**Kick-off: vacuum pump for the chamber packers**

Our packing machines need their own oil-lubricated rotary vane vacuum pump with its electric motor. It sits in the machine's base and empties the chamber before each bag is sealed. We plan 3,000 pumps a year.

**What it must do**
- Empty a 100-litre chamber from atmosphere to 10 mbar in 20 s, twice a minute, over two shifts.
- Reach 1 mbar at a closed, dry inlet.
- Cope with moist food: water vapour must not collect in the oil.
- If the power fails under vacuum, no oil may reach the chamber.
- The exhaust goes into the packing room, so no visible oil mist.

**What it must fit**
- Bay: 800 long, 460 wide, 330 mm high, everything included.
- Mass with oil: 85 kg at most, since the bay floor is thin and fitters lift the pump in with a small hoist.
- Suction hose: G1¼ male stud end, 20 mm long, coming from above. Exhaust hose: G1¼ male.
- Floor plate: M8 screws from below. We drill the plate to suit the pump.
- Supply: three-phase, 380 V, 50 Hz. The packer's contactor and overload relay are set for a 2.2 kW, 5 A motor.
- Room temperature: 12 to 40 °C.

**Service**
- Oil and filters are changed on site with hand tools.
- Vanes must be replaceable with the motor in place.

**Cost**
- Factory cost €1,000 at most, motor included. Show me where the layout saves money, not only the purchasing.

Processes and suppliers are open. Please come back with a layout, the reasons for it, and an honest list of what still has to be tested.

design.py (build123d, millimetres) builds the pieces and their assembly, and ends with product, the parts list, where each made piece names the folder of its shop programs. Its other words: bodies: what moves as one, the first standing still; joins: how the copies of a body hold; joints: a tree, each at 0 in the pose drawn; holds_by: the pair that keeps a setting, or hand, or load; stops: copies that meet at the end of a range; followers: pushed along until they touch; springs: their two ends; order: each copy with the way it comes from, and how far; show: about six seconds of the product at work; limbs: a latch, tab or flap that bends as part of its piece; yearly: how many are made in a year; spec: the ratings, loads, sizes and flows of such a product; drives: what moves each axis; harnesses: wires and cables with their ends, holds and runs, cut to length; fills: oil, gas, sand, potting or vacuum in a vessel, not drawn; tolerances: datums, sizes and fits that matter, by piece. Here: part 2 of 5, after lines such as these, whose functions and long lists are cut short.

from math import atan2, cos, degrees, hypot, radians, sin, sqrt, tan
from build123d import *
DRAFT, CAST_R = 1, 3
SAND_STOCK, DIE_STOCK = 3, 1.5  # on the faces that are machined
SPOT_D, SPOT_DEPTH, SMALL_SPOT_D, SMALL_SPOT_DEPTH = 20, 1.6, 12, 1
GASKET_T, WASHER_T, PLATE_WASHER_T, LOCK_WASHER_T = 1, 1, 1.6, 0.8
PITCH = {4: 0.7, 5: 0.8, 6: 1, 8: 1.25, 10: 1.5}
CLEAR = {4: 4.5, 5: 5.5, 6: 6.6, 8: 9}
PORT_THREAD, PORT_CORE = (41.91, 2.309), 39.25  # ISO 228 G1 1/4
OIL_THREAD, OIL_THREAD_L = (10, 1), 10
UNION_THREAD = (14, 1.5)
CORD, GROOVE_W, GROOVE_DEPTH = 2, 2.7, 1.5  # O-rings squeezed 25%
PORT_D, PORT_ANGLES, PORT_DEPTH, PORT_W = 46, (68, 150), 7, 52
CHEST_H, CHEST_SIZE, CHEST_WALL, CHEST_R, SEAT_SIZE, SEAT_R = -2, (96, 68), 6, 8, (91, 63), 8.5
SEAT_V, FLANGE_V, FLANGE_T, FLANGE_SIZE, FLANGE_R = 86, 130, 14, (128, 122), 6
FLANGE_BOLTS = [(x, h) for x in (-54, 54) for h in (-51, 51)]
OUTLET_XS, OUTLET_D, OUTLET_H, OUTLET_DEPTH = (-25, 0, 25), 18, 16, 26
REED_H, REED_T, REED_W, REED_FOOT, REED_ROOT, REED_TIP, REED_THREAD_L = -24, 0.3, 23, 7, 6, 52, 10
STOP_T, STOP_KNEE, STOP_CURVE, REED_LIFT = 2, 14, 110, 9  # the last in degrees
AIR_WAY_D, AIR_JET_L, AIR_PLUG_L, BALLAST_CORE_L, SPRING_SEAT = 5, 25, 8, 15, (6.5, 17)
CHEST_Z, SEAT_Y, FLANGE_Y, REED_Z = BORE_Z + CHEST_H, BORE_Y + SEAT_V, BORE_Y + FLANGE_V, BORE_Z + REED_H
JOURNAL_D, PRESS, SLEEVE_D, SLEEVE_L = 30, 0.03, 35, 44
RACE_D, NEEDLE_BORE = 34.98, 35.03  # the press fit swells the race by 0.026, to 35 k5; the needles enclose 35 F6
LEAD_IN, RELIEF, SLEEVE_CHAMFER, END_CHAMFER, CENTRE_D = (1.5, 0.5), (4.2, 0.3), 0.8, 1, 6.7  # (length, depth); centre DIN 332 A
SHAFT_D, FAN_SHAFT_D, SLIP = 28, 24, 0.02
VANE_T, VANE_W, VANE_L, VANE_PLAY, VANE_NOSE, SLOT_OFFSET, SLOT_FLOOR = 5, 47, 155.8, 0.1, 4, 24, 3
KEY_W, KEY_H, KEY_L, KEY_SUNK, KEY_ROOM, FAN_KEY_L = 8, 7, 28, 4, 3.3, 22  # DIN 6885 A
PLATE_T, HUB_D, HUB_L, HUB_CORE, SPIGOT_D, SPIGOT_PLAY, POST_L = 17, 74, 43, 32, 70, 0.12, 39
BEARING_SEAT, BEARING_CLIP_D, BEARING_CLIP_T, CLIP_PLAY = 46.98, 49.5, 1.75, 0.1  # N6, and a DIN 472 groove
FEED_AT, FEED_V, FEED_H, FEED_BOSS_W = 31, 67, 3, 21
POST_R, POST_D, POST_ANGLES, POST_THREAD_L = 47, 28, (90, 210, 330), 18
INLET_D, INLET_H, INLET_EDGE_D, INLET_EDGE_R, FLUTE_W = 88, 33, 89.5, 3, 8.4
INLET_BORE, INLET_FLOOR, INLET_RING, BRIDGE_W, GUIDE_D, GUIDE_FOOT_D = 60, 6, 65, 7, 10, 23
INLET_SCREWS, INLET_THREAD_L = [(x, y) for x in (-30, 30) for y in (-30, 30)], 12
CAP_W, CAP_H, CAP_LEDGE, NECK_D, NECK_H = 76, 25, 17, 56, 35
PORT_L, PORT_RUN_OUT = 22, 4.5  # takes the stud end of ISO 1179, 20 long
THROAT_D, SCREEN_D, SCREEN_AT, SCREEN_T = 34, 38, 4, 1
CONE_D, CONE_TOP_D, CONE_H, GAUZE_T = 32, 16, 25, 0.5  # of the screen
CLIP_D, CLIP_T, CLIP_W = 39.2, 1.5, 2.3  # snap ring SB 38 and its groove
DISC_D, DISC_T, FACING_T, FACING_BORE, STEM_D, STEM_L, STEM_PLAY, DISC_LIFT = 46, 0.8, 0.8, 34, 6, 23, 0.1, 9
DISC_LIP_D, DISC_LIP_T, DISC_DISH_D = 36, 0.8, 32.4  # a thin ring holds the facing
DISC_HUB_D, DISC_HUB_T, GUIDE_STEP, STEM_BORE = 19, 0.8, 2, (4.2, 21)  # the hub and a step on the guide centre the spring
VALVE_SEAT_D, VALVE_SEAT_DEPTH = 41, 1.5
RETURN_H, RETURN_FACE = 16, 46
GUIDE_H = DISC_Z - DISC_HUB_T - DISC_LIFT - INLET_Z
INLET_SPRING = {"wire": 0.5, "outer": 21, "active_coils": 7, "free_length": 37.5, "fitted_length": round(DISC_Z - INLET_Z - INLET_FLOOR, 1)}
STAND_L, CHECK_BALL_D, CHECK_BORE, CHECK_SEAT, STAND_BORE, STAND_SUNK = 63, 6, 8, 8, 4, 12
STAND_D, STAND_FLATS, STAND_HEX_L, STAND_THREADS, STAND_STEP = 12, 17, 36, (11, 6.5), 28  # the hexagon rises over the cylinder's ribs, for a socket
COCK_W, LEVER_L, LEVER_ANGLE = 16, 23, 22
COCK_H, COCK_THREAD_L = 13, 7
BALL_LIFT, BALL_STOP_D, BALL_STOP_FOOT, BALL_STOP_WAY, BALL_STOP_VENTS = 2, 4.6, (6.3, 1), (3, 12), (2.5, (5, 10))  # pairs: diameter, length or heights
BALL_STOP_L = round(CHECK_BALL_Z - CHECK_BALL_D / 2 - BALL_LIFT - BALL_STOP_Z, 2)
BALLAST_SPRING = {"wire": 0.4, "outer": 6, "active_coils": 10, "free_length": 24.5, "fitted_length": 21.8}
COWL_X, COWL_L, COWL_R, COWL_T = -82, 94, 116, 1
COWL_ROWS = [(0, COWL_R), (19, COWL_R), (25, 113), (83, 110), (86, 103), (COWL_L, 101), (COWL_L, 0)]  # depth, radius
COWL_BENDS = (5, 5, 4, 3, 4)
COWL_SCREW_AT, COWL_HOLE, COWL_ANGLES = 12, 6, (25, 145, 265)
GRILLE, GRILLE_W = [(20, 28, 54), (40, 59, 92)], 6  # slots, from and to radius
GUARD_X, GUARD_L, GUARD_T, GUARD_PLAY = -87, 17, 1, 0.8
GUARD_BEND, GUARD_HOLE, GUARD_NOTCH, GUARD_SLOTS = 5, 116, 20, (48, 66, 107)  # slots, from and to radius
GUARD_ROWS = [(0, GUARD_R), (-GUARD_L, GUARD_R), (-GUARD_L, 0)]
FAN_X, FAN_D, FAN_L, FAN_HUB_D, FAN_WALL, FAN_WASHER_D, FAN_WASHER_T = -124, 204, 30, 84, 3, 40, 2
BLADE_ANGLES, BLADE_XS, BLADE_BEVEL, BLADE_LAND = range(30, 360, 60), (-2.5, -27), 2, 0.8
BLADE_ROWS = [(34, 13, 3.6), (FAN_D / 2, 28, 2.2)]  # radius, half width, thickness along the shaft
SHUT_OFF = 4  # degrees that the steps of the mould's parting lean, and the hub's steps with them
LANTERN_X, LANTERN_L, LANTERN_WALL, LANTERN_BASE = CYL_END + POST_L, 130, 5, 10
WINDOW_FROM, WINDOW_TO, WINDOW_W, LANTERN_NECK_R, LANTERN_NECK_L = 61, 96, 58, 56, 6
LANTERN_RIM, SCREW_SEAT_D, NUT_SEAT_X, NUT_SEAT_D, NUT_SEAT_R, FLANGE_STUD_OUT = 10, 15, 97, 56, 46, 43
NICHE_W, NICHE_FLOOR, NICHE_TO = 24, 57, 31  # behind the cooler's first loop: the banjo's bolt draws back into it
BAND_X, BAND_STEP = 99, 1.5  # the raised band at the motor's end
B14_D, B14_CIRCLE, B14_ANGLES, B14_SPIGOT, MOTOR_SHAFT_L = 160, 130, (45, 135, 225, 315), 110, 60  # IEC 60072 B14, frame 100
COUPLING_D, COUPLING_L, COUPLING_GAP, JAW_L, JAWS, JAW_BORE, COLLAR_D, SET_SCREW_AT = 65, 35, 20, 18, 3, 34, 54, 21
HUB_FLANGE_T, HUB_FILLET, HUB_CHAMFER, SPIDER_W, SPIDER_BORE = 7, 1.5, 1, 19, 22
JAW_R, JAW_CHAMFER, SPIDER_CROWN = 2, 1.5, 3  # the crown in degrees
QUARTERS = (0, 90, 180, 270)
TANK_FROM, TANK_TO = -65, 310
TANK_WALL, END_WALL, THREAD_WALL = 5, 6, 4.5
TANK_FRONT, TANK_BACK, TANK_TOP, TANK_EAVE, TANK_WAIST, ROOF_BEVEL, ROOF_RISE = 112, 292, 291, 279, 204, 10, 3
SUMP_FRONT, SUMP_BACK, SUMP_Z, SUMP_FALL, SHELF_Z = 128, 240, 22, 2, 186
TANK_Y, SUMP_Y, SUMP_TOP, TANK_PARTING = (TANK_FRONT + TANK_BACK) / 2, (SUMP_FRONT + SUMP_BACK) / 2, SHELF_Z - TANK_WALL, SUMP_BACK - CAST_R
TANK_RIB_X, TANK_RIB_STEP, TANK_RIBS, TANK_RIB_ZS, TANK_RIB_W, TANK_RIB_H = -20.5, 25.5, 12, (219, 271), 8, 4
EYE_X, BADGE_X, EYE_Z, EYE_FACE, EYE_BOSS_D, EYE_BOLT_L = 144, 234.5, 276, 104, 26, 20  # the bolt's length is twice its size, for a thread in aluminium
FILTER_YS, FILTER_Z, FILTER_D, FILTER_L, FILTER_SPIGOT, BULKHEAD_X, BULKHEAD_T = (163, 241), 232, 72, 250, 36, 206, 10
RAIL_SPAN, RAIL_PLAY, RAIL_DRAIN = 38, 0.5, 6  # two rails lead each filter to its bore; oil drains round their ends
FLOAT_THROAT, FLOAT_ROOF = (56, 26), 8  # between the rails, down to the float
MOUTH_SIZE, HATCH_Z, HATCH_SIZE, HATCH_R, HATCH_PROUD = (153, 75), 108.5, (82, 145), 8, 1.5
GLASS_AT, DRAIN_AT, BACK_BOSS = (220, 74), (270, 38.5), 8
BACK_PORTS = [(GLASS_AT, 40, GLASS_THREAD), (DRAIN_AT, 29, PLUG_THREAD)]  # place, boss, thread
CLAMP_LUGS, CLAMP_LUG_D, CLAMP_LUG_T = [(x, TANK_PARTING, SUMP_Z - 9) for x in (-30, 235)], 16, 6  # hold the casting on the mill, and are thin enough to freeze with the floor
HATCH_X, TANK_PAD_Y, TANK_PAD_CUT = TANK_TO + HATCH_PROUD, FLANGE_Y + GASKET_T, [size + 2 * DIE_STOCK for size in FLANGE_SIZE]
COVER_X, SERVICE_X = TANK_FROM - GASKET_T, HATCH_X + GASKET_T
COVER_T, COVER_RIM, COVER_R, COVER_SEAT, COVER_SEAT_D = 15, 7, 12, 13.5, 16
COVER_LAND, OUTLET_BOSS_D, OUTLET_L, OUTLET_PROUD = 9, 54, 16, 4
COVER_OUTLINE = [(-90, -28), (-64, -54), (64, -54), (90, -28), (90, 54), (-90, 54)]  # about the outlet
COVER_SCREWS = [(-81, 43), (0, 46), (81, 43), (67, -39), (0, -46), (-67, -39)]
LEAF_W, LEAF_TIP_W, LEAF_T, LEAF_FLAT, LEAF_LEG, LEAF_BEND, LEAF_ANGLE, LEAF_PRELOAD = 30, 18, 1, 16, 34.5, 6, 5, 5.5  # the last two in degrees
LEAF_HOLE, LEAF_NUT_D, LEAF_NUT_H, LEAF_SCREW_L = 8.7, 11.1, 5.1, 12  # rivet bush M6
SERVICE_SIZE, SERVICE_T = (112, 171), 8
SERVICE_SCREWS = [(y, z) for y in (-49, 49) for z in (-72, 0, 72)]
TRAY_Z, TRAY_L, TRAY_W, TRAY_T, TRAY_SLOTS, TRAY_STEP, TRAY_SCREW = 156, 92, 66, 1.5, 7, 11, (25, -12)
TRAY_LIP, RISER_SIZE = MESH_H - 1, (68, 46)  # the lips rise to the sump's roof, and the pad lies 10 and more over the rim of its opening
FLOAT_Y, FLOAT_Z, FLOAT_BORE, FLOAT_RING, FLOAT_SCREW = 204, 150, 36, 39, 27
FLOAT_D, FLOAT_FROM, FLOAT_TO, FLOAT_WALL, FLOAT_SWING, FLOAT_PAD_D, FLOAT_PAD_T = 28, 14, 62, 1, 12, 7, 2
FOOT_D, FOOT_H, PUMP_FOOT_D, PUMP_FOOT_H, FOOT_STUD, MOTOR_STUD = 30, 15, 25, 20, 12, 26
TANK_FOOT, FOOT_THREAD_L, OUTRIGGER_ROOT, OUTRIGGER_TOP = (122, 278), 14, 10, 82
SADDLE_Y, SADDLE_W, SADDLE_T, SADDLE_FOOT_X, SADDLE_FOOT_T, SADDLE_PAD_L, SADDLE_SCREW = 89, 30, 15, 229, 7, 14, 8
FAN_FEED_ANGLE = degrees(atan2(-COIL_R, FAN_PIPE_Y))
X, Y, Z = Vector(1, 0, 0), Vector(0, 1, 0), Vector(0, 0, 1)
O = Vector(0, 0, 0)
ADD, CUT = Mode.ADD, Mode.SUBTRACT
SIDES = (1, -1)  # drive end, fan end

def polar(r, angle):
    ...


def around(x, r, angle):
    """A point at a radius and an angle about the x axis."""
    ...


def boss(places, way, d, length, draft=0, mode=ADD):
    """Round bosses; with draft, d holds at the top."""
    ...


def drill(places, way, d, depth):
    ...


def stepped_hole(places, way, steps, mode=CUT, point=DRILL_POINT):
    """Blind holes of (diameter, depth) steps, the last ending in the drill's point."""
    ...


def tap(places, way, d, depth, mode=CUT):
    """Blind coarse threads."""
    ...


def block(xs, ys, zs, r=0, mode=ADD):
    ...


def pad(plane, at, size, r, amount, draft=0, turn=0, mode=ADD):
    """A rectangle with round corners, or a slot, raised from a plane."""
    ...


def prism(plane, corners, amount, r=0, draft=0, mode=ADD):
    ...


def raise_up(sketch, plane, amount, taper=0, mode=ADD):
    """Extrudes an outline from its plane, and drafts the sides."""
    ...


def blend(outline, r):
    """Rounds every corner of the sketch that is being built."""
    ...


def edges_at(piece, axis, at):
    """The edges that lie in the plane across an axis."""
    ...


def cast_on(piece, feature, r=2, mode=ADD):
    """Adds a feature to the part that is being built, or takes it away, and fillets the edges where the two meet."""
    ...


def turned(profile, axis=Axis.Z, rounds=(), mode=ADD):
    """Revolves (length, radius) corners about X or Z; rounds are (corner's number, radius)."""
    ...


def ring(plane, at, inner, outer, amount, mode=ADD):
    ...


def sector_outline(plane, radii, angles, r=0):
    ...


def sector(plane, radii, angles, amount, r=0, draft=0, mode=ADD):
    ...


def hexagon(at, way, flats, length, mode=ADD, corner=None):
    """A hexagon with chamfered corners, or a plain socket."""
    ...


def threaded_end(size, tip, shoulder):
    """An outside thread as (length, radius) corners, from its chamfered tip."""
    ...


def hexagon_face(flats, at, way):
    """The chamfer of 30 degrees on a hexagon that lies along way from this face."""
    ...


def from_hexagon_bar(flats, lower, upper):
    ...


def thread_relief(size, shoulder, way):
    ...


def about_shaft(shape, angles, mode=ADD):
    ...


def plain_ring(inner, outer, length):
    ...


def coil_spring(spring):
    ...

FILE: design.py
def make_vane():
    # The origin is on its tip, which is rounded on the side that meets the bore
    with BuildPart() as vane:
        Box(VANE_L, VANE_W, VANE_T - VANE_PLAY, align=(Align.CENTER, Align.MAX, Align.CENTER))
        fillet(vane.edges().filter_by(Axis.X).group_by(Axis.Y)[-1].sort_by(Axis.Z)[-1], VANE_NOSE)
    return vane.part


def make_shaft_sleeve():
    # Hardened race for the needles and the seal's lips
    inner, outer = JOURNAL_D / 2, RACE_D / 2
    with BuildPart() as sleeve:
        turned([(0, inner + SLEEVE_CHAMFER), (0, outer), (SLEEVE_L - LEAD_IN[0], outer), (SLEEVE_L, outer - LEAD_IN[1]), (SLEEVE_L, inner), (SLEEVE_CHAMFER, inner)])
    return sleeve.part


def make_exhaust_reed():
    # Three tongues on one foot; the origin is the middle screw
    width = OUTLET_XS[-1] - OUTLET_XS[0] + REED_W
    with BuildPart() as reed:
        pad(Plane.XY, (0, (REED_TIP - REED_FOOT) / 2), (width, REED_TIP + REED_FOOT), 3, REED_T)
        for a, b in zip(OUTLET_XS, OUTLET_XS[1:]):
            pad(Plane.XY, ((a + b) / 2, REED_TIP), (2 * (REED_TIP - REED_ROOT), b - a - REED_W), 1, REED_T, turn=90, mode=CUT)
        drill([(x, 0, 0) for x in OUTLET_XS], Z, CLEAR[5], REED_T)
    return reed.part


def make_reed_stop():
    # The tongues roll onto its curve, which holds their bending stress to 270 MPa at 4 of lift
    width = OUTLET_XS[-1] - OUTLET_XS[0] + REED_W
    run, rise = polar(REED_TIP - STOP_KNEE, REED_LIFT)
    back, up = polar(STOP_T, 90 + REED_LIFT)
    knee = (STOP_KNEE - STOP_T * tan(radians(REED_LIFT / 2)), STOP_T)
    with BuildPart() as stop:
        with BuildSketch(Plane.YZ) as section:
            Polygon((-REED_FOOT, 0), (STOP_KNEE, 0), (STOP_KNEE + run, rise), (STOP_KNEE + run + back, rise + up), knee, (-REED_FOOT, STOP_T), align=None)
            fillet(section.vertices().sort_by_distance((STOP_KNEE, 0, 0))[0], STOP_CURVE)
            fillet(section.vertices().sort_by_distance((*knee, 0))[0], STOP_CURVE - STOP_T)
        extrude(amount=width / 2, both=True)
        drill([(x, 0, 0) for x in OUTLET_XS], Z, CLEAR[5], STOP_T)
    return stop.part


# ---------------------------------------------------------------- inlet and gas ballast

COCK_PORTS = (-X, -Z)


def inlet_housing_casting():
    """Parted on the stock of its underside."""
    low, high = -DIE_STOCK, INLET_H + DIE_STOCK
    parting = Plane.XY.offset(low)
    with BuildPart() as return_boss:
        pad(parting, (0, RETURN_FACE + DIE_STOCK - 6), (24, 12), 2, RETURN_H + 11 - low, DRAFT)
        fillet(return_boss.edges().group_by(Axis.Z)[-1], 0.8)
    with BuildPart() as casting:
        turned([(low, PORT_D / 2), (low, INLET_D / 2 + 0.5), (high, INLET_D / 2 - 0.5), (high, INLET_BORE / 2), (INLET_FLOOR, INLET_BORE / 2 - 1), (INLET_FLOOR, PORT_D / 2 + 0.3)],
               rounds=[(2, 4), (4, CAST_R)])
        cast_on(casting, return_boss.part, 1.5)
        # bridge and guide of the check valve
        pad(parting, (0, 0), (PORT_D + 6, BRIDGE_W), 0, INLET_FLOOR - low, 2 * DRAFT)
        boss([Z * low], Z, GUIDE_FOOT_D, INLET_FLOOR - low, 2 * DRAFT)
        boss([O], Z, DISC_HUB_D, INLET_FLOOR + GUIDE_STEP, 2 * DRAFT)
        boss([O], Z, GUIDE_D, GUIDE_H + DIE_STOCK, 2 * DRAFT)
        fillet(edges_at(casting, Z, INLET_FLOOR + GUIDE_STEP).sort_by_distance(O)[0], 1.5)
        for x, y in INLET_SCREWS:  # open flutes for the screws
            pad(parting, (1.5 * x, 1.5 * y), (hypot(x, y) + FLUTE_W, FLUTE_W), FLUTE_W / 2, high - low, -1.5 * DRAFT, degrees(atan2(y, x)), CUT)
    return casting.part


def make_inlet_housing():
    with BuildPart() as housing:
        add(inlet_housing_casting())
        with BuildPart(mode=CUT):  # joint faces, the lower with a rounded edge
            boss([Z * INLET_EDGE_R], -Z, 2 * INLET_D, INLET_H)
            turned([(0, 0), (0, INLET_EDGE_D / 2), (INLET_H, INLET_EDGE_D / 2), (INLET_H, 0)], rounds=[(1, INLET_EDGE_R)], mode=CUT)
            boss([Z * INLET_H], Z, 2 * INLET_D, INLET_H)
        for z, way in ((0, -1), (INLET_H, 1)):
            ring(Plane.XY.offset(z), (0, 0), INLET_RING, INLET_RING + 2 * GROOVE_W, -way * GROOVE_DEPTH, CUT)
        # the valve's guide and the port of the oil return
        drill([Z * GUIDE_H], Z, GUIDE_FOOT_D, DIE_STOCK)
        drill([O], Z, STEM_D, GUIDE_H)
        drill([(0, RETURN_FACE, RETURN_H)], Y, INLET_D, 5)
        drill([(0, RETURN_FACE, RETURN_H)], -Y, OIL_THREAD[0], RETURN_FACE - PORT_D / 2)
    return housing.part


def port_bore(mouth, end):
    """The bore under a G1 1/4 thread as (length, radius) corners, from its chamfered mouth downward."""
    lead = (PORT_THREAD[0] - PORT_CORE) / 2 + 0.5
    return [(mouth, PORT_CORE / 2 + lead), (mouth - lead, PORT_CORE / 2), (end, PORT_CORE / 2)]


def inlet_flange_bore():
    run_out = NECK_H - PORT_L - PORT_RUN_OUT
    return [*port_bore(NECK_H, run_out), (run_out, SCREEN_D / 2), (SCREEN_AT, SCREEN_D / 2), (SCREEN_AT, THROAT_D / 2),
            (VALVE_SEAT_DEPTH, THROAT_D / 2), (VALVE_SEAT_DEPTH, VALVE_SEAT_D / 2), (0, VALVE_SEAT_D / 2)]


def inlet_flange_casting():
    """Parted on the stock of its underside."""
    top = NECK_H + DIE_STOCK
    with BuildPart() as corner:
        pad(Plane.XY.offset(CAP_LEDGE + SMALL_SPOT_DEPTH), (CAP_W / 2, CAP_W / 2), (32, 32), 8, CAP_H, -2 * DRAFT)
        fillet(corner.edges().group_by(Axis.Z)[0], 1.5)
    with BuildPart() as casting:
        pad(Plane.XY.offset(-DIE_STOCK), (0, 0), (CAP_W + 1, CAP_W + 1), 8, CAP_H + DIE_STOCK, 1.5 * DRAFT)
        boss([Z * CAP_H], Z, NECK_D, top - CAP_H, 2 * DRAFT)
        fillet(edges_at(casting, Z, CAP_H), CAST_R)
        fillet(edges_at(casting, Z, top), CAST_R)
        with PolarLocations(0, len(INLET_SCREWS)):
            add(corner.part, mode=CUT)
        boss([Z * top], -Z, THROAT_D - 2 * DIE_STOCK, top + DIE_STOCK, 3 * DRAFT, CUT)
    return casting.part


def make_inlet_flange():
    """Its underside is the check valve's seat."""
    with BuildPart() as flange:
        add(inlet_flange_casting())
        for z, way in ((0, -Z), (NECK_H, Z)):
            drill([Z * z], way, 2 * CAP_W, DIE_STOCK)
        drill([(*p, 0) for p in INLET_SCREWS], Z, CLEAR[6], CAP_H)
        drill([(*p, CAP_LEDGE) for p in INLET_SCREWS], Z, SMALL_SPOT_D, CAP_H)
        turned([(NECK_H, 0), *inlet_flange_bore(), (0, 0)], mode=CUT)
        drill([Z * (SCREEN_AT + SCREEN_T)], Z, CLIP_D, CLIP_T + CLIP_PLAY)
        drill([Z * NECK_H], -Z, PORT_THREAD[0], PORT_L)
    return flange.part


def make_inlet_screen():
    # A cone of wire gauze on a flat rim; its 1100 mm2 of meshes are more than the throat under it
    rim, foot, top = SCREEN_D / 2 - 0.2, CONE_D / 2, CONE_TOP_D / 2
    with BuildPart() as screen:
        turned([(0, foot - GAUZE_T), (0, rim), (SCREEN_T, rim), (SCREEN_T, foot), (CONE_H, top), (CONE_H, 0), (CONE_H - GAUZE_T, 0), (CONE_H - GAUZE_T, top - GAUZE_T), (SCREEN_T, foot - GAUZE_T)])
        for turn in range(0, 180, 30):
            pad(Plane.XY.offset(2 * SCREEN_T), (0, 0), (SCREEN_D, 3), 0, CONE_H - 3 * SCREEN_T, turn=turn, mode=CUT)
    return screen.part


def check_disc_profile():
    """From the tip of the stem to the top of the lip, over which the facing is stretched."""
    stem, hub, rim, lip, top = (STEM_D - STEM_PLAY) / 2, DISC_HUB_D / 2, DISC_D / 2, DISC_LIP_D / 2, DISC_T + FACING_T + DISC_LIP_T
    return [(-STEM_L, stem - 0.4), (0.4 - STEM_L, stem), (-DISC_HUB_T, stem), (-DISC_HUB_T, hub), (0, hub), (0, rim), (DISC_T, rim), (DISC_T, lip), (top - 0.4, lip), (top, lip - 0.4)]


def make_check_disc():
    with BuildPart() as disc:
        turned([(-STEM_L, 0), *check_disc_profile(), (DISC_T + FACING_T + DISC_LIP_T, 0)])
        ring(Plane.XY.offset(DISC_T), (0, 0), FACING_BORE, DISC_D, FACING_T, CUT)
        drill([Z * DISC_T], Z, DISC_DISH_D, FACING_T + DISC_LIP_T)
        stepped_hole([Z * -STEM_L], Z, [STEM_BORE])
    return disc.part


def make_check_facing():
    return plain_ring(FACING_BORE, DISC_D, FACING_T)


def make_check_spring():
    return coil_spring(INLET_SPRING)


def ballast_stem_ends():
    """The lower and the upper end, each from its tip to the corners of the hexagon."""
    collar = STAND_HEX_L + 2
    return ([*threaded_end(UNION_THREAD, -STAND_THREADS[0], 0), *hexagon_face(STAND_FLATS, 0, 1)],
            [*threaded_end(OIL_THREAD, STAND_L + STAND_THREADS[1], STAND_L), (STAND_L, STAND_D / 2), (collar + 2, STAND_D / 2), (collar, STAND_D / 2 + 1), (STAND_HEX_L, STAND_D / 2 + 1),
             *hexagon_face(STAND_FLATS, STAND_HEX_L, -1)])


def make_ballast_stem():
    # Holds the one-way ball, and carries the hand valve
    with BuildPart() as stem:
        from_hexagon_bar(STAND_FLATS, *ballast_stem_ends())
        thread_relief(UNION_THREAD, 0, -1)
        thread_relief(OIL_THREAD, STAND_L, 1)
        drill([Z * CHECK_SEAT], -Z, CHECK_BORE, STAND_L)
        drill([O], Z, STAND_BORE, STAND_STEP)
        stepped_hole([Z * 2 * STAND_L], -Z, [(AIR_WAY_D, 2 * STAND_L - STAND_STEP)])
    return stem.part


def ball_stop_profile():
    """From the tip down to the rim of the foot."""
    r, (foot_d, foot_t) = BALL_STOP_D / 2, BALL_STOP_FOOT
    return [(BALL_STOP_L, r - 0.5), (BALL_STOP_L - 0.5, r), (foot_t, r), (foot_t, foot_d / 2), (0, foot_d / 2)]


def make_ball_stop():
    # Guides the spring and ends the ball's lift; the air passes its vents and leaves through its foot
    (way_d, way_l), (vent_d, heights) = BALL_STOP_WAY, BALL_STOP_VENTS
    with BuildPart() as stop:
        turned([(BALL_STOP_L, 0), *ball_stop_profile(), (0, 0)])
        stepped_hole([O], Z, [(way_d, way_l)])
        drill([(-BALL_STOP_D / 2, 0, z) for z in heights], X, vent_d, BALL_STOP_D)
    return stop.part


def make_ballast_spring():
    return coil_spring(BALLAST_SPRING)


def make_ballast_valve():
    """An angle valve: the air comes in at the side, and leaves downward."""
    with BuildPart() as body:
        boss([Y * 8], -Y, COCK_W, 17)
        for way in COCK_PORTS:
            hexagon(way * COCK_H, -way, COCK_W - 2, COCK_H - 1)
        drill([Y * 5], -Y, 9, 10)
        drill([O], -Y, 6, 9)
        for way in COCK_PORTS:
            drill([way * COCK_H], -way, OIL_THREAD[0], COCK_THREAD_L)
            drill([O], way, STAND_BORE, COCK_H)
    return body.part


def make_ballast_lever():
    """The valve's plug, stem and lever, shut."""
    c, s = polar(1, LEVER_ANGLE)
    with BuildPart() as lever:
        boss([Y * 4.97], -Y, 8.96, 9.94)
        boss([O], -Y, 5.96, 10)
        boss([Y * -9.05], -Y, 12, 7)
        boss([Y * -12.5], (c, 0, s), 5, LEVER_L)
        for way in (-X, Z):
            drill([-way], way, STAND_BORE, 6)
    return lever.part


def make_ballast_filter():
    with BuildPart() as cap:
        boss([O], -Z, OIL_THREAD[0], 6)
        hexagon(O, Z, 12, 4)
        drill([Z * -6], Z, 7, 7)
        drill([Z * 3], Z, 9, 1)
        drill([polar(2, a) for a in QUARTERS], Z, 2.4, 4)
    return cap.part


# ---------------------------------------------------------------- fan, cowl and coupling

def keyway(d, xs):
    block(xs, (-KEY_W / 2, KEY_W / 2), (0, d / 2 + KEY_ROOM), mode=CUT)


def along_blade(section, beyond=0):
    """A twisted loft along +y, to the tip or beyond it; section(half width, thickness) gives its (x, z) corners."""
    root, tip = map(Vector, BLADE_ROWS)
    with BuildPart(mode=Mode.PRIVATE) as lofted:
        for r, half, thick in (root, tip + (tip - root) * (beyond / (tip.X - root.X))):
            with BuildSketch(Plane.XZ.offset(-r)):
                Polygon(*section(half, thick), align=None)
        loft(ruled=True)
    return lofted.part


def blade_section(half, thick):
    """Both edges are bevelled to a land, which has draft both ways from the mould's parting."""
    near, far = BLADE_XS
    side = [(0.1 - half, BLADE_LAND), (BLADE_BEVEL - half, thick), (half - BLADE_BEVEL, thick), (half - 0.1, BLADE_LAND)]
    side = [((near + far) / 2 - (near - far) * z / (2 * half), z, t / 2) for z, t in side]
    return [(near, -half), *[(x + t, z) for x, z, t in side], (far, half), *[(x - t, z) for x, z, t in reversed(side)]]


def blade_shadow(half, _):
    """What lies between a blade and the open side of the hub, toward which it widens."""
    (near, far), lean = BLADE_XS, tan(radians(SHUT_OFF))
    return [(1, -half - (1 - near) * lean), (1, half + (1 - far) * lean), (far, half), (near, -half)]


def fan_moulding():
    """As it leaves the mould, with a drafted bore and keyway."""
    rim, bore, lean = FAN_HUB_D / 2, FAN_SHAFT_D / 2, 0.45
    floor = FAN_WALL - FAN_L
    roots = Plane.YZ.offset(floor - 1)
    with BuildPart() as step:  # over a blade the hub's draft runs the other way
        add(along_blade(blade_shadow))
        turned([(1, 0), (1, rim - 2 * lean - 0.1), (-FAN_L, rim - lean - 0.1), (-FAN_L, 0)], Axis.X, mode=CUT)
    with BuildPart() as blades:
        about_shaft(along_blade(blade_section), BLADE_ANGLES)
        ring(Plane.YZ, (0, 0), FAN_HUB_D - FAN_WALL, FAN_D, -FAN_L, mode=Mode.INTERSECT)
    with BuildPart() as nave:
        with BuildSketch(roots) as outline:
            Circle(bore + FAN_WALL)
            with Locations((0, bore + 2)):
                Rectangle(KEY_W + 2 * FAN_WALL, 9)  # wall round the keyway
            blend(outline, 2)
        raise_up(outline.sketch, roots, 1 - floor, 0.6 * DRAFT)
    with BuildPart() as rib:
        pad(roots, ((rim + bore) / 2, 0), (rim - bore - 4, 2.2), 0, FAN_L - 9, 0.6 * DRAFT)
        fillet(rib.edges().filter_by(Axis.Y).group_by(Axis.X)[-1], 0.5)
    with BuildPart() as ribs:
        about_shaft(rib.part, BLADE_ANGLES)
    with BuildPart() as fan:
        turned([(floor, 0), (floor, rim - FAN_WALL - lean), (0, rim - FAN_WALL), (0, rim), (-FAN_L, rim - lean), (-FAN_L, 0)], Axis.X, [(1, 1), (4, 1.5)])
        cast_on(fan, nave.part, 1)
        cast_on(fan, ribs.part, FAN_WALL / 4)
        about_shaft(step.part, BLADE_ANGLES, CUT)
        hub = fan.part
        add(blades.part)
        fillet(new_edges(hub, blades.part, combined=fan.part).sort_by(SortBy.LENGTH)[-2 * len(BLADE_ANGLES):], FAN_WALL / 4)
        boss([O], -X, FAN_SHAFT_D - 1, FAN_L, 0.6 * DRAFT, CUT)
        pad(Plane.YZ, (0, bore), (KEY_W - 0.2, 2 * KEY_ROOM - 0.2), 0, -FAN_L, 0.6 * DRAFT, mode=CUT)
    return fan.part


def make_pump_fan():
    # Blows toward the cylinder; the origin is on the shaft's shoulder
    with BuildPart() as fan:
        add(fan_moulding())
        drill([O], -X, FAN_SHAFT_D, FAN_L)
        keyway(FAN_SHAFT_D, (-FAN_L, 0))
    return fan.part


def make_fan_washer():
    # Spreads the circlip's hold over the plastic hub
    return plain_ring(FAN_SHAFT_D + 0.3, FAN_WASHER_D, FAN_WASHER_T)


def shell_section(rows, r, wall):
    """A sheet's section along (length, radius) rows that end on the axis; the wall lies inside."""
    with BuildSketch(mode=Mode.PRIVATE) as whole:
        beyond = rows[0][0] - (rows[-1][0] - rows[0][0]) / 2
        side = [(beyond, rows[0][1]), *rows[1:-1]]
        Polygon(*side, *[(x, -y) for x, y in reversed(side)], align=None)
        for corner, radius in zip(rows[1:-1], r):
            fillet(whole.vertices().sort_by_distance((*corner, 0))[0], radius)
        offset(amount=-wall, mode=CUT)
        with Locations(((rows[0][0] + rows[-1][0]) / 2, rows[0][1])):
            Rectangle(abs(rows[-1][0] - rows[0][0]), 2 * rows[0][1], mode=Mode.INTERSECT)
    return whole.sketch


def make_pump_cowl():
    """Drawn steel; the origin is the middle of its rim."""
    with BuildPart() as cowl:
        revolve(shell_section([(-depth, r) for depth, r in COWL_ROWS], COWL_BENDS, COWL_T), Axis.X)
        with BuildSketch(Plane.YZ.offset(-COWL_L)):
            for count, inner, outer in GRILLE:
                with PolarLocations((inner + outer) / 2, count):
                    SlotOverall(outer - inner, GRILLE_W)
        extrude(amount=COWL_T, mode=CUT)
        for a in COWL_ANGLES:
            drill([around(-COWL_SCREW_AT, COWL_R + 1, a)], around(0, -1, a), COWL_HOLE, 4)
    return cowl.part


def guard_slots():
    """The angles of the slots that lie clear of the notch."""
    count = GUARD_SLOTS[0]
    return [FAN_FEED_ANGLE + 360 * k / count for k in range(2, count - 1)]


def make_fan_guard():
    # A drawn ring on the end plate's arms. Its slotted floor keeps fingers from the back of the fan, and is notched for the oil pipe
    _, inner, outer = GUARD_SLOTS
    with BuildPart() as guard:
        revolve(shell_section(GUARD_ROWS, [GUARD_BEND], GUARD_T), Axis.X)
        with BuildSketch(Plane.YZ):
            with Locations(*[Location(polar((inner + outer) / 2, a), a) for a in guard_slots()]):
                SlotOverall(outer - inner, GRILLE_W)
            Circle(GUARD_HOLE / 2)
            Rectangle(COWL_R, GUARD_NOTCH, FAN_FEED_ANGLE, (Align.MIN, Align.CENTER))
        extrude(amount=-GUARD_L, mode=CUT)
        for a in COWL_ANGLES:
            drill([around(COWL_X - COWL_SCREW_AT - GUARD_X, COWL_R, a)], around(0, -1, a), COWL_HOLE, 4)
    return guard.part


SADDLE_PAD = Vector(SADDLE_FOOT_X - LANTERN_X, SADDLE_Y, 0)
SADDLE_THREADS = [SADDLE_PAD + Z * (side * SADDLE_SCREW) for side in SIDES]
SADDLE_THREAD_L = SADDLE_Y - B14_D / 2 + LANTERN_WALL + 2


def banjo_niche(wall=0):
    """The niche, or the room that it takes with its wall."""
    with BuildPart() as niche:
        pad(Plane.XZ.offset(NICHE_FLOOR - wall), (0, FEED_H), (2 * (NICHE_TO + wall), NICHE_W + 2 * wall), 2 * CAST_R + wall, B14_D / 4, -2 * DRAFT)
        fillet(niche.edges().group_by(Axis.Y)[-1], CAST_R + wall)
    return niche.part


def lantern_casting():
    """The outside as cast, in a die that parts on the upright plane through the shaft."""
    outer, near, far = B14_D / 2, -DIE_STOCK, LANTERN_L + DIE_STOCK
    rise = (outer + 5) * tan(radians(2 * DRAFT))
    with BuildPart() as hood:
        sector(Plane.YZ.offset(-9), (40, outer + 2), (22, 158), WINDOW_TO, 5)
    with BuildPart() as bell:
        turned([(-15, 0), (-15, LANTERN_NECK_R), (LANTERN_NECK_L, LANTERN_NECK_R), (LANTERN_NECK_L + 1, outer - 10), (13, outer - 2), (BAND_X - 1, outer - BAND_STEP),
                (BAND_X, outer), (far + 9, outer), (far + 9, 0)], Axis.X, [(2, 2), (3, CAST_R), (4, 6), (5, BAND_STEP), (6, 1)])
    with BuildPart() as run_out:  # of the hood into the bell
        turned([(WINDOW_FROM - 10, outer + 4), (WINDOW_FROM + 10, outer - 8), (far, outer - 8), (far, outer + 4)], Axis.X)
        about_shaft(bell.part, [-90], CUT)
    with BuildPart() as saddle_pad:
        pad(Plane.XZ.offset(-SADDLE_Y - DIE_STOCK), (SADDLE_PAD.X, 0), (SADDLE_PAD_L, SADDLE_W), CAST_R, SADDLE_THREAD_L, -2 * DRAFT)
    with BuildPart() as casting:
        about_shaft(bell.part, [-90])
        cast_on(casting, hood.part, 1.5)
        add(run_out.part, mode=CUT)
        add(banjo_niche(), mode=CUT)
        prism(Plane.XY.offset(-B14_D), [(near - rise, 0), (near, -outer - 5), (far, -outer - 5), (far + rise, 0), (far, outer + 5), (near, outer + 5)], 2 * B14_D, mode=Mode.INTERSECT)
        cast_on(casting, saddle_pad.part)
    return casting.part


def lantern_core(prints=5):
    # The room inside with the four windows, less the lugs for the motor's studs and the banjo's niche
    inner, floor, rim = B14_D / 2 - LANTERN_WALL, LANTERN_BASE + DIE_STOCK, LANTERN_L - LANTERN_RIM
    small, large = SPIGOT_D / 2 - 2, B14_SPIGOT / 2 - 2
    with BuildPart() as window:
        pad(Plane.XZ.offset(-B14_D / 2 - 5), ((WINDOW_FROM + WINDOW_TO) / 2, 0), (WINDOW_TO - WINDOW_FROM, WINDOW_W), 4, 30)
    with BuildPart() as lug:
        pad(Plane.YZ.offset(LANTERN_L), (B14_CIRCLE / 2 + 6, 0), (32, 19), 8, WINDOW_TO - LANTERN_L - 5, DRAFT)
        fillet(lug.edges().group_by(Axis.X)[0], CAST_R)
    with BuildPart() as under_hood:
        sector(Plane.YZ.offset(LANTERN_WALL), (POST_R + 11, inner + 1), (29, 151), WINDOW_FROM - 3 * LANTERN_WALL, 6)
        fillet(under_hood.faces().filter_by(Axis.X).edges(), CAST_R)
    with BuildPart() as core:
        turned([(-prints, 0), (-prints, small), (floor, small), (floor, 65), (17, inner - 2), (rim, inner), (rim, large), (LANTERN_L + prints, large), (LANTERN_L + prints, 0)],
               Axis.X, [(3, 4), (4, 4), (5, CAST_R)])
        add(under_hood.part)
        for a in B14_ANGLES:
            cast_on(core, Rot(a, 0, 0) * lug.part, mode=CUT)
        cast_on(core, banjo_niche(LANTERN_WALL), mode=CUT)
        about_shaft(window.part, B14_ANGLES)
    return core.part


def make_coupling_housing():
    with BuildPart() as housing:
        add(lantern_casting())
        add(lantern_core(), mode=CUT)
        drill([O], -X, 2 * B14_D, 9)
        drill([X * LANTERN_L], X, 2 * B14_D, 9)
        chamfer(housing.faces().sort_by(Axis.X)[-1].outer_wire().edges(), END_CHAMFER)
        # registers of end plate and motor, seats of screws, nuts and the cooler's saddle
        for at, way, d in ((O, X, SPIGOT_D), (X * LANTERN_L, -X, B14_SPIGOT)):
            drill([at], way, d, LANTERN_RIM + 2)
            boss([at], way, d, END_CHAMFER, 45, CUT)
        drill([around(LANTERN_BASE, POST_R, a) for a in POST_ANGLES], X, SCREW_SEAT_D, 5)
        drill([around(NUT_SEAT_X, NUT_SEAT_R, a) for a in B14_ANGLES], -X, NUT_SEAT_D, 5)
        drill([around(0, POST_R, a) for a in POST_ANGLES], X, CLEAR[8], LANTERN_BASE)
        drill([around(WINDOW_TO, B14_CIRCLE / 2, a) for a in B14_ANGLES], X, CLEAR[8], LANTERN_L)
        drill([SADDLE_PAD], Y, 2 * SADDLE_W, DIE_STOCK)
        drill(SADDLE_THREADS, -Y, 6, SADDLE_THREAD_L)
    return housing.part


def jaw_outlines():
    step = 360 / JAWS
    middles = [90 + step * (k + 1 / 4) for k in range(JAWS)]
    return [sector_outline(Plane.YZ, (JAW_BORE / 2, COUPLING_D / 2 - 0.5), (a - step / 8, a + step / 8), JAW_R) for a in middles]


def make_coupling_hub():
    # The jaws stand on x = 0; their chamfers find the spider's pockets
    with BuildPart() as hub:
        turned([(-COUPLING_L, SHAFT_D / 2 + 0.5), (-COUPLING_L, COLLAR_D / 2 - HUB_CHAMFER), (HUB_CHAMFER - COUPLING_L, COLLAR_D / 2), (-HUB_FLANGE_T, COLLAR_D / 2),
                (-HUB_FLANGE_T, COUPLING_D / 2), (0, COUPLING_D / 2), (0, SHAFT_D / 2), (0.5 - COUPLING_L, SHAFT_D / 2)], Axis.X, [(3, HUB_FILLET)])
        for jaw in jaw_outlines():
            raise_up(jaw, Plane.YZ, JAW_L)
        chamfer(edges_at(hub, X, JAW_L), JAW_CHAMFER)
        keyway(SHAFT_D, (-COUPLING_L, JAW_L))
        drill([X * -SET_SCREW_AT], Z, 6, COUPLING_D)
    return hub.part


def make_coupling_spider():
    # Six crowned legs between the jaws; narrower than the gap, so that the motor puts no thrust on the rotor
    step = 180 / JAWS
    with BuildPart() as spider:
        for k in range(2 * JAWS):
            sector(Plane.YZ, (SPIDER_BORE / 2 + 2, COUPLING_D / 2 - 0.5), (90 + step * (k - 1 / 4), 90 + step * (k + 1 / 4)), SPIDER_W / 2, 1, SPIDER_CROWN)
        ring(Plane.YZ, (0, 0), SPIDER_BORE, JAW_BORE - 1, SPIDER_W / 2)
        mirror(about=Plane.YZ)
    return spider.part


# ---------------------------------------------------------------- separator tank

FILTER_SEATS = [Vector(BULKHEAD_X, y, FILTER_Z) for y in FILTER_YS]

TANK_THREADS = {  # places, way, size, depth
    "exhaust cover": ([(TANK_FROM, TANK_Y + y, FILTER_Z + z) for y, z in COVER_SCREWS], X, 6, 12),
    "service cover": ([(HATCH_X, SUMP_Y + y, HATCH_Z + z) for y, z in SERVICE_SCREWS], -X, 6, 13),
    "float valve": ([(TANK_FROM, FLOAT_Y + side * FLOAT_SCREW, FLOAT_Z) for side in SIDES], X, 5, 11),
    "cylinder": ([(x, TANK_PAD_Y, CHEST_Z + h) for x, h in FLANGE_BOLTS], Y, 8, 17),
    "eye bolt": ([(EYE_X, EYE_FACE, EYE_Z)], Y, 10, EYE_BOLT_L + 3),
}


def tank_outline():
    """Seen from the front: the roof falls to the cover at one end, and is hipped at the other."""
    left, top = TANK_FROM - DIE_STOCK, TANK_TOP + 6
    return [(left, 0), (TANK_TO, 0), (TANK_TO, TANK_EAVE - 3), (TANK_TO - 14, top), (TANK_FROM + 18, top), (TANK_FROM + 6, TANK_TOP - 4.7), (left, TANK_TOP - 5)]


def lump(section, outline):
    """What a (y, z) section along the tank and an (x, z) outline across it have in common."""
    with BuildPart() as common:
        prism(Plane.YZ.offset(2 * TANK_FROM), section, 2 * TANK_TO)
        prism(Plane.XZ, outline, -2 * TANK_BACK, mode=Mode.INTERSECT)
        fillet([e for e in common.edges() if e.center().X > TANK_FROM], CAST_R)
    return common.part


def tank_casting():
    """The outside as cast. The die opens to front and back, and parts on the rear edges of floor and roof; slides form the ends."""
    section = [(SUMP_FRONT, SUMP_Z), (SUMP_BACK, SUMP_Z - SUMP_FALL), (SUMP_BACK, SUMP_TOP - 4), (TANK_BACK - 26, SUMP_TOP - 3), (TANK_BACK, TANK_WAIST),
               (TANK_BACK, TANK_EAVE + ROOF_RISE), (TANK_BACK - ROOF_BEVEL, TANK_TOP + ROOF_RISE), (TANK_FRONT + ROOF_BEVEL, TANK_TOP), (TANK_FRONT, TANK_EAVE),
               (TANK_FRONT, TANK_WAIST), (SUMP_FRONT, TANK_WAIST - 16)]
    foot_x, foot_y = TANK_FOOT
    (toe, shoulder), root = TANK_RIB_ZS, TANK_EAVE - 1.5
    middle, length = (0, (toe + TANK_TOP) / 2), TANK_TOP - toe
    with BuildPart() as rib:
        pad(Plane.XZ, middle, (length, TANK_RIB_W), TANK_RIB_W / 2, TANK_RIB_H, 15, turn=90)
        fillet(rib.edges().group_by(Axis.Y)[0], 2)
        pad(Plane.XZ, middle, (length + 3, TANK_RIB_W + 3), 0, -1, turn=90)
        fillet(rib.faces().filter_by(Axis.Y).sort_by(Axis.Y)[1].inner_wires()[0].edges(), 1.5)
        split(bisect_by=Plane((0, 0, root), X, (0, shoulder - root, TANK_RIB_H)), keep=Keep.BOTTOM)  # it runs out into the roof's bevel
    with BuildPart() as bosses:
        for x, stock in ((EYE_X, SMALL_SPOT_DEPTH), (BADGE_X, 0)):
            boss([(x, TANK_FRONT + ROOF_BEVEL + 1, EYE_Z)], -Y, EYE_BOSS_D, TANK_FRONT + ROOF_BEVEL + 1 - EYE_FACE + stock, 2 * DRAFT)
        # for the cylinder, the sight glass and the drain
        pad(Plane.XZ.offset(-SUMP_FRONT - 1), (0, CHEST_Z), FLANGE_SIZE, FLANGE_R, SUMP_FRONT + 1 - TANK_PAD_Y + DIE_STOCK, 2 * DRAFT)
        for (x, z), d, _ in BACK_PORTS:
            boss([(x, TANK_PARTING, z)], Y, d, CAST_R + BACK_BOSS + DIE_STOCK, 3 * DRAFT)
    with BuildPart() as outrigger:  # sole, boss and rib over the foot
        half = [(FOOT_D / 2 + 1, FOOT_H - DIE_STOCK - 1), (FOOT_D / 2 + 1, FOOT_H + 9), (10, FOOT_H + 11), (9, FOOT_H + 24), (3.5, FOOT_H + 28), (3.5, OUTRIGGER_TOP + 8)]
        for amount in (OUTRIGGER_ROOT, TANK_PARTING - TANK_BACK):
            prism(Plane.XZ.offset(-TANK_PARTING), [(foot_x + side * x, z) for side in SIDES for x, z in half[::side]], amount, 2.5, DRAFT)
    with BuildPart() as casting:
        add(lump(section, tank_outline()))
        cast_on(casting, bosses.part)
        for y, turn in ((TANK_FRONT, 0), (TANK_BACK, 180)):
            add([Pos(TANK_RIB_X + TANK_RIB_STEP * k, y, 0) * Rot(0, 0, turn) * rib.part for k in range(TANK_RIBS)])
        # outrigger, pad of the service cover, cored ports and clamping lugs
        cast_on(casting, outrigger.part)
        prism(Plane.YZ.offset(foot_x - FOOT_D), [(SUMP_BACK, OUTRIGGER_TOP), (foot_y + 6, FOOT_H + 25), (TANK_BACK, FOOT_H + 10), (TANK_BACK, HATCH_Z), (SUMP_BACK, HATCH_Z)], 2 * FOOT_D, mode=CUT)
        pad(Plane.YZ.offset(TANK_TO - CAST_R), (SUMP_Y, HATCH_Z), [size - 0.4 for size in SERVICE_SIZE], HATCH_R, CAST_R + HATCH_PROUD + DIE_STOCK, 2 * DRAFT)
        for (x, z), _, (d, _) in BACK_PORTS:
            boss([(x, SUMP_BACK + BACK_BOSS + DIE_STOCK, z)], -Y, d - 7, DIE_STOCK + BACK_BOSS + TANK_WALL, 3 * DRAFT, CUT)
        for x, y, z in CLAMP_LUGS:
            apex, flank = z - CLAMP_LUG_D / sqrt(2), 40
            prism(Plane.XZ.offset(-y), [(x, apex), *[(x + side * flank, apex + flank) for side in SIDES]], CLAMP_LUG_T, CLAMP_LUG_D / 2, 2 * DRAFT)
            fillet(edges_at(casting, Y, y - CLAMP_LUG_T).sort_by_distance((x, y, SUMP_Z))[0], 2)
            boss([(x, y - CLAMP_LUG_T, z)], Y, CLEAR[6], CLAMP_LUG_T, 2 * DRAFT, CUT)
    return casting.part


def with_thread_bosses(room):
    # Bosses keep the tank's threads blind; one that stands near a wall runs into it
    box, near = room.bounding_box(), 12
    with BuildPart() as core:
        add(room)
        for places, way, d, depth in TANK_THREADS.values():
            half = d / 2 + THREAD_WALL
            for at in places:
                spans = [(min(ends) - half, max(ends) + half) for ends in zip(at, Vector(at) + way * (depth + 2 * PITCH[d]))]
                if all(a < high and b > low for (a, b), low, high in zip(spans, box.min, box.max)):
                    with BuildPart(mode=Mode.PRIVATE) as lug:
                        block(*[(a - 2 * near * (a < low + near), b + 2 * near * (b > high - near)) for (a, b), low, high in zip(spans, box.min, box.max)], half - 1)
                    if room & lug.part:
                        cast_on(core, lug.part, mode=CUT)
    return core.part


def filter_rails():
    # Their round backs carry the filters' end caps
    r, start, end = TANK_WALL / 2, TANK_FROM + END_WALL + RAIL_DRAIN, BULKHEAD_X - RAIL_DRAIN
    top = FILTER_Z - sqrt((FILTER_D / 2 + RAIL_PLAY + r) ** 2 - (RAIL_SPAN / 2) ** 2) + r
    with BuildPart() as rails:
        for y in FILTER_YS:
            for side in SIDES:
                middle = y + side * RAIL_SPAN / 2
                block((start, end), (middle - r, middle + r), (SHELF_Z - CAST_R, top), r - 0.1)
    return rails.part


def tank_core(prints=5):
    # Filter chamber, bulkhead, riser, sump and float pocket, printed through every opening
    w, left, right, behind = TANK_WALL, TANK_FROM + END_WALL, TANK_TO - END_WALL, BULKHEAD_X + BULKHEAD_T
    chamber = [(SUMP_FRONT + 9, SHELF_Z), (TANK_BACK - 25, SHELF_Z), (TANK_BACK - w, TANK_WAIST + 2), (TANK_BACK - w, TANK_EAVE + ROOF_RISE - 2),
               (TANK_BACK - ROOF_BEVEL - 2.5, TANK_TOP + ROOF_RISE - w), (TANK_FRONT + ROOF_BEVEL + 2.5, TANK_TOP - w), (TANK_FRONT + w, TANK_EAVE - 2), (TANK_FRONT + w, TANK_WAIST + 2)]
    sump = [(SUMP_FRONT + w, SUMP_Z + w), (SUMP_BACK - w, SUMP_Z + w - SUMP_FALL), (SUMP_BACK - w, SUMP_TOP), (SUMP_FRONT + w, SUMP_TOP)]
    pocket = (left + FLOAT_TO + 22, FLOAT_Y - FLOAT_SCREW + 3, FLOAT_Z - FLOAT_BORE / 2 - 4)  # its far end, front and floor
    with BuildPart() as oil_room:
        add(lump(sump, [(left, 0), (right, 0), (right, TANK_TOP), (left, TANK_TOP)]))
        with BuildPart(mode=Mode.PRIVATE) as pocket_wall:
            block((TANK_FROM - w, pocket[0] + w), (pocket[1] - w, TANK_BACK), (pocket[2] - w, TANK_TOP), CAST_R + w)
        cast_on(oil_room, pocket_wall.part, 2.5, CUT)
    with BuildPart() as float_room:
        block((left, pocket[0]), (pocket[1], SUMP_BACK - w), (pocket[2], SHELF_Z - FLOAT_ROOF), CAST_R)
    filter_room = lump(chamber, [(left, 0), (BULKHEAD_X, 0), (BULKHEAD_X, TANK_TOP), (left + 13, TANK_TOP), (left, TANK_EAVE + 0.5)])
    riser = lump(chamber, [(behind, 0), (right, 0), (right, TANK_EAVE - 6), (right - 11, TANK_TOP), (behind, TANK_TOP)])
    with BuildPart() as core:
        add(filter_room)
        cast_on(core, filter_rails(), mode=CUT)
        add(with_thread_bosses(filter_room), mode=Mode.INTERSECT)
        add([with_thread_bosses(room) for room in (oil_room.part, float_room.part, riser)])
        pad(Plane.XY.offset(SHELF_Z), (pocket[0] - w - FLOAT_THROAT[0] / 2, TANK_Y), FLOAT_THROAT, HATCH_R, -FLOAT_ROOF)
        pad(Plane.XY.offset(SUMP_TOP), (SERVICE_X - TRAY_L / 2, SUMP_Y), RISER_SIZE, HATCH_R, w)
        pad(Plane.YZ.offset(left), (TANK_Y, FILTER_Z), MOUTH_SIZE, MOUTH_SIZE[1] / 2, -END_WALL - prints)
        pad(Plane.YZ.offset(right - CAST_R), (SUMP_Y, HATCH_Z), HATCH_SIZE, HATCH_R, CAST_R + END_WALL + prints)
        pad(Plane.XZ.offset(-SUMP_FRONT - w), (0, CHEST_Z), CHEST_SIZE, CHEST_R, SUMP_FRONT + w - TANK_PAD_Y + prints, 2 * DRAFT)
        for length, flare in ((BULKHEAD_T, 0), (2 * DIE_STOCK, 45)):  # the flare leads the filters' O-rings in
            boss(FILTER_SEATS, X, FILTER_SPIGOT - 2 * DIE_STOCK, length, flare)
        boss([(left, FLOAT_Y, FLOAT_Z)], -X, FLOAT_BORE - 2 * DIE_STOCK, END_WALL + prints)
    return core.part


def make_tank():
    with BuildPart() as tank:
        add(tank_casting())
        add(tank_core(), mode=CUT)
        with BuildPart(mode=CUT):  # faces
            boss([(TANK_FROM, TANK_Y, FLOAT_Z)], -X, 2 * TANK_TOP, 5)
            boss([(HATCH_X, SUMP_Y, HATCH_Z)], X, TANK_TOP, 5)
            pad(Plane.XZ.offset(-TANK_PAD_Y), (0, CHEST_Z), TANK_PAD_CUT, 9, 5)
            boss([(EYE_X, EYE_FACE, EYE_Z)], -Y, 2 * EYE_BOSS_D, 5)
            boss([(*TANK_FOOT, FOOT_H)], -Z, 120, 5)
            boss([(x, SUMP_BACK + BACK_BOSS, z) for (x, z), *_ in BACK_PORTS], Y, 50, 5)
        with BuildPart(mode=CUT):  # threads, and the bores for filters and float valve
            for row in TANK_THREADS.values():
                tap(*row, ADD)
            tap([(*TANK_FOOT, FOOT_H)], Z, 8, FOOT_THREAD_L, ADD)
            boss(FILTER_SEATS, X, FILTER_SPIGOT, BULKHEAD_T)
            boss([(TANK_FROM, FLOAT_Y, FLOAT_Z)], X, FLOAT_BORE, END_WALL)
            for (x, z), _, size in BACK_PORTS:
                boss([(x, SUMP_BACK + BACK_BOSS, z)], -Y, size[0], BACK_BOSS + TANK_WALL + CAST_R)
    return tank.part


def make_tank_gasket():
    with BuildPart() as gasket:
        pad(Plane.XY, (0, 0), FLANGE_SIZE, FLANGE_R, GASKET_T)
        pad(Plane.XY, (0, 0), CHEST_SIZE, CHEST_R, GASKET_T, mode=CUT)
        drill([(*p, 0) for p in FLANGE_BOLTS], Z, CLEAR[8], GASKET_T)
    return gasket.part


def exhaust_cover_hollow():
    parting, ceiling = Plane.XY.offset(-DIE_STOCK), COVER_T - TANK_WALL
    with BuildPart() as hollow:
        with BuildSketch(parting, mode=Mode.PRIVATE) as outline:
            Polygon(*COVER_OUTLINE, align=None)
            offset(amount=-COVER_LAND, kind=Kind.INTERSECTION)
            with Locations(*[Location(p, degrees(atan2(p[1], p[0]))) for p in COVER_SCREWS]):
                Circle(COVER_SEAT_D / 2 + 2, mode=CUT)
            blend(outline, CAST_R)
        raise_up(outline.sketch, parting, ceiling + DIE_STOCK, 3 * DRAFT)
        boss([Z * ceiling], -Z, OUTLET_BOSS_D, OUTLET_L - OUTLET_PROUD - TANK_WALL, 3 * DRAFT, CUT)
        fillet(edges_at(hollow, Z, ceiling), CAST_R)
    return hollow.part


def exhaust_cover_casting():
    """Stands about the outlet, and is parted on the stock of its joint face."""
    with BuildPart() as casting:
        prism(Plane.XY.offset(-DIE_STOCK), COVER_OUTLINE, COVER_RIM + DIE_STOCK, COVER_R, 2 * DRAFT)
        prism(Plane.XY.offset(COVER_RIM), [(0.985 * y, 0.97 * z) for y, z in COVER_OUTLINE], COVER_T - COVER_RIM, COVER_R - 1, 3 * DRAFT)
        boss([Z * COVER_T], Z, OUTLET_BOSS_D, OUTLET_PROUD + DIE_STOCK, 3 * DRAFT)
        fillet(edges_at(casting, Z, COVER_T), 2)
        add(exhaust_cover_hollow(), mode=CUT)
        boss([Z * (COVER_T + OUTLET_PROUD + DIE_STOCK)], -Z, PORT_CORE - 4 * DIE_STOCK, OUTLET_L + DIE_STOCK, 3 * DRAFT, CUT)
    return casting.part


def make_exhaust_cover():
    top = COVER_T + OUTLET_PROUD
    with BuildPart() as cover:
        add(exhaust_cover_casting())
        for z, way in ((0, -Z), (top, Z)):
            drill([Z * z], way, TANK_TOP, DIE_STOCK)
        turned([(top, 0), *port_bore(top, 0), (0, 0)], mode=CUT)
        drill([O], Z, PORT_THREAD[0], top)
        drill([(*p, 0) for p in COVER_SCREWS], Z, CLEAR[6], COVER_T)
        drill([(*p, COVER_SEAT) for p in COVER_SCREWS], Z, COVER_SEAT_D, COVER_T)
    return cover.part


def make_exhaust_gasket():
    with BuildPart() as gasket:
        prism(Plane.XY, COVER_OUTLINE, GASKET_T, COVER_R)
        pad(Plane.XY, (0, 0), MOUTH_SIZE, MOUTH_SIZE[1] / 2, GASKET_T, mode=CUT)
        drill([(*p, 0) for p in COVER_SCREWS], Z, CLEAR[6], GASKET_T)
    return gasket.part


LEAF_REACH, LEAF_ARCH = polar(LEAF_LEG, LEAF_ANGLE)


def leaf_outline(reach):
    """The legs taper toward their tips."""
    end = [(LEAF_FLAT, -LEAF_W / 2), (reach, -LEAF_TIP_W / 2), (reach, LEAF_TIP_W / 2), (LEAF_FLAT, LEAF_W / 2)]
    return [(side * x, side * y) for side in SIDES for x, y in end]


def make_filter_spring():
    # An arch behind the lips of the tank's mouth. Its screw, tightened home against it, flattens it by 3.3: 120 N hold the filter against 41 N of back pressure
    knee, (out, up) = LEAF_FLAT / 2, polar(LEAF_T, 90 - LEAF_ANGLE)
    half = [(knee, 0), (knee + LEAF_REACH, -LEAF_ARCH), (knee + LEAF_REACH + out, up - LEAF_ARCH), (knee + LEAF_T * tan(radians(LEAF_ANGLE / 2)), LEAF_T)]
    with BuildPart() as leaf:
        with BuildSketch(Plane.XZ) as section:
            Polygon((0, 0), *half, (0, LEAF_T), align=None)
            for corner, r in ((half[0], LEAF_BEND), (half[-1], LEAF_BEND + LEAF_T)):
                fillet(section.vertices().sort_by_distance((*corner, 0))[0], r)
            mirror(about=Plane.YZ)
        extrude(amount=LEAF_W / 2, both=True)
        prism(Plane.XY.offset(-LEAF_ARCH), leaf_outline(knee + LEAF_LEG), LEAF_ARCH + LEAF_T, mode=Mode.INTERSECT)
        drill([O], Z, LEAF_HOLE, LEAF_T)
    return leaf.part
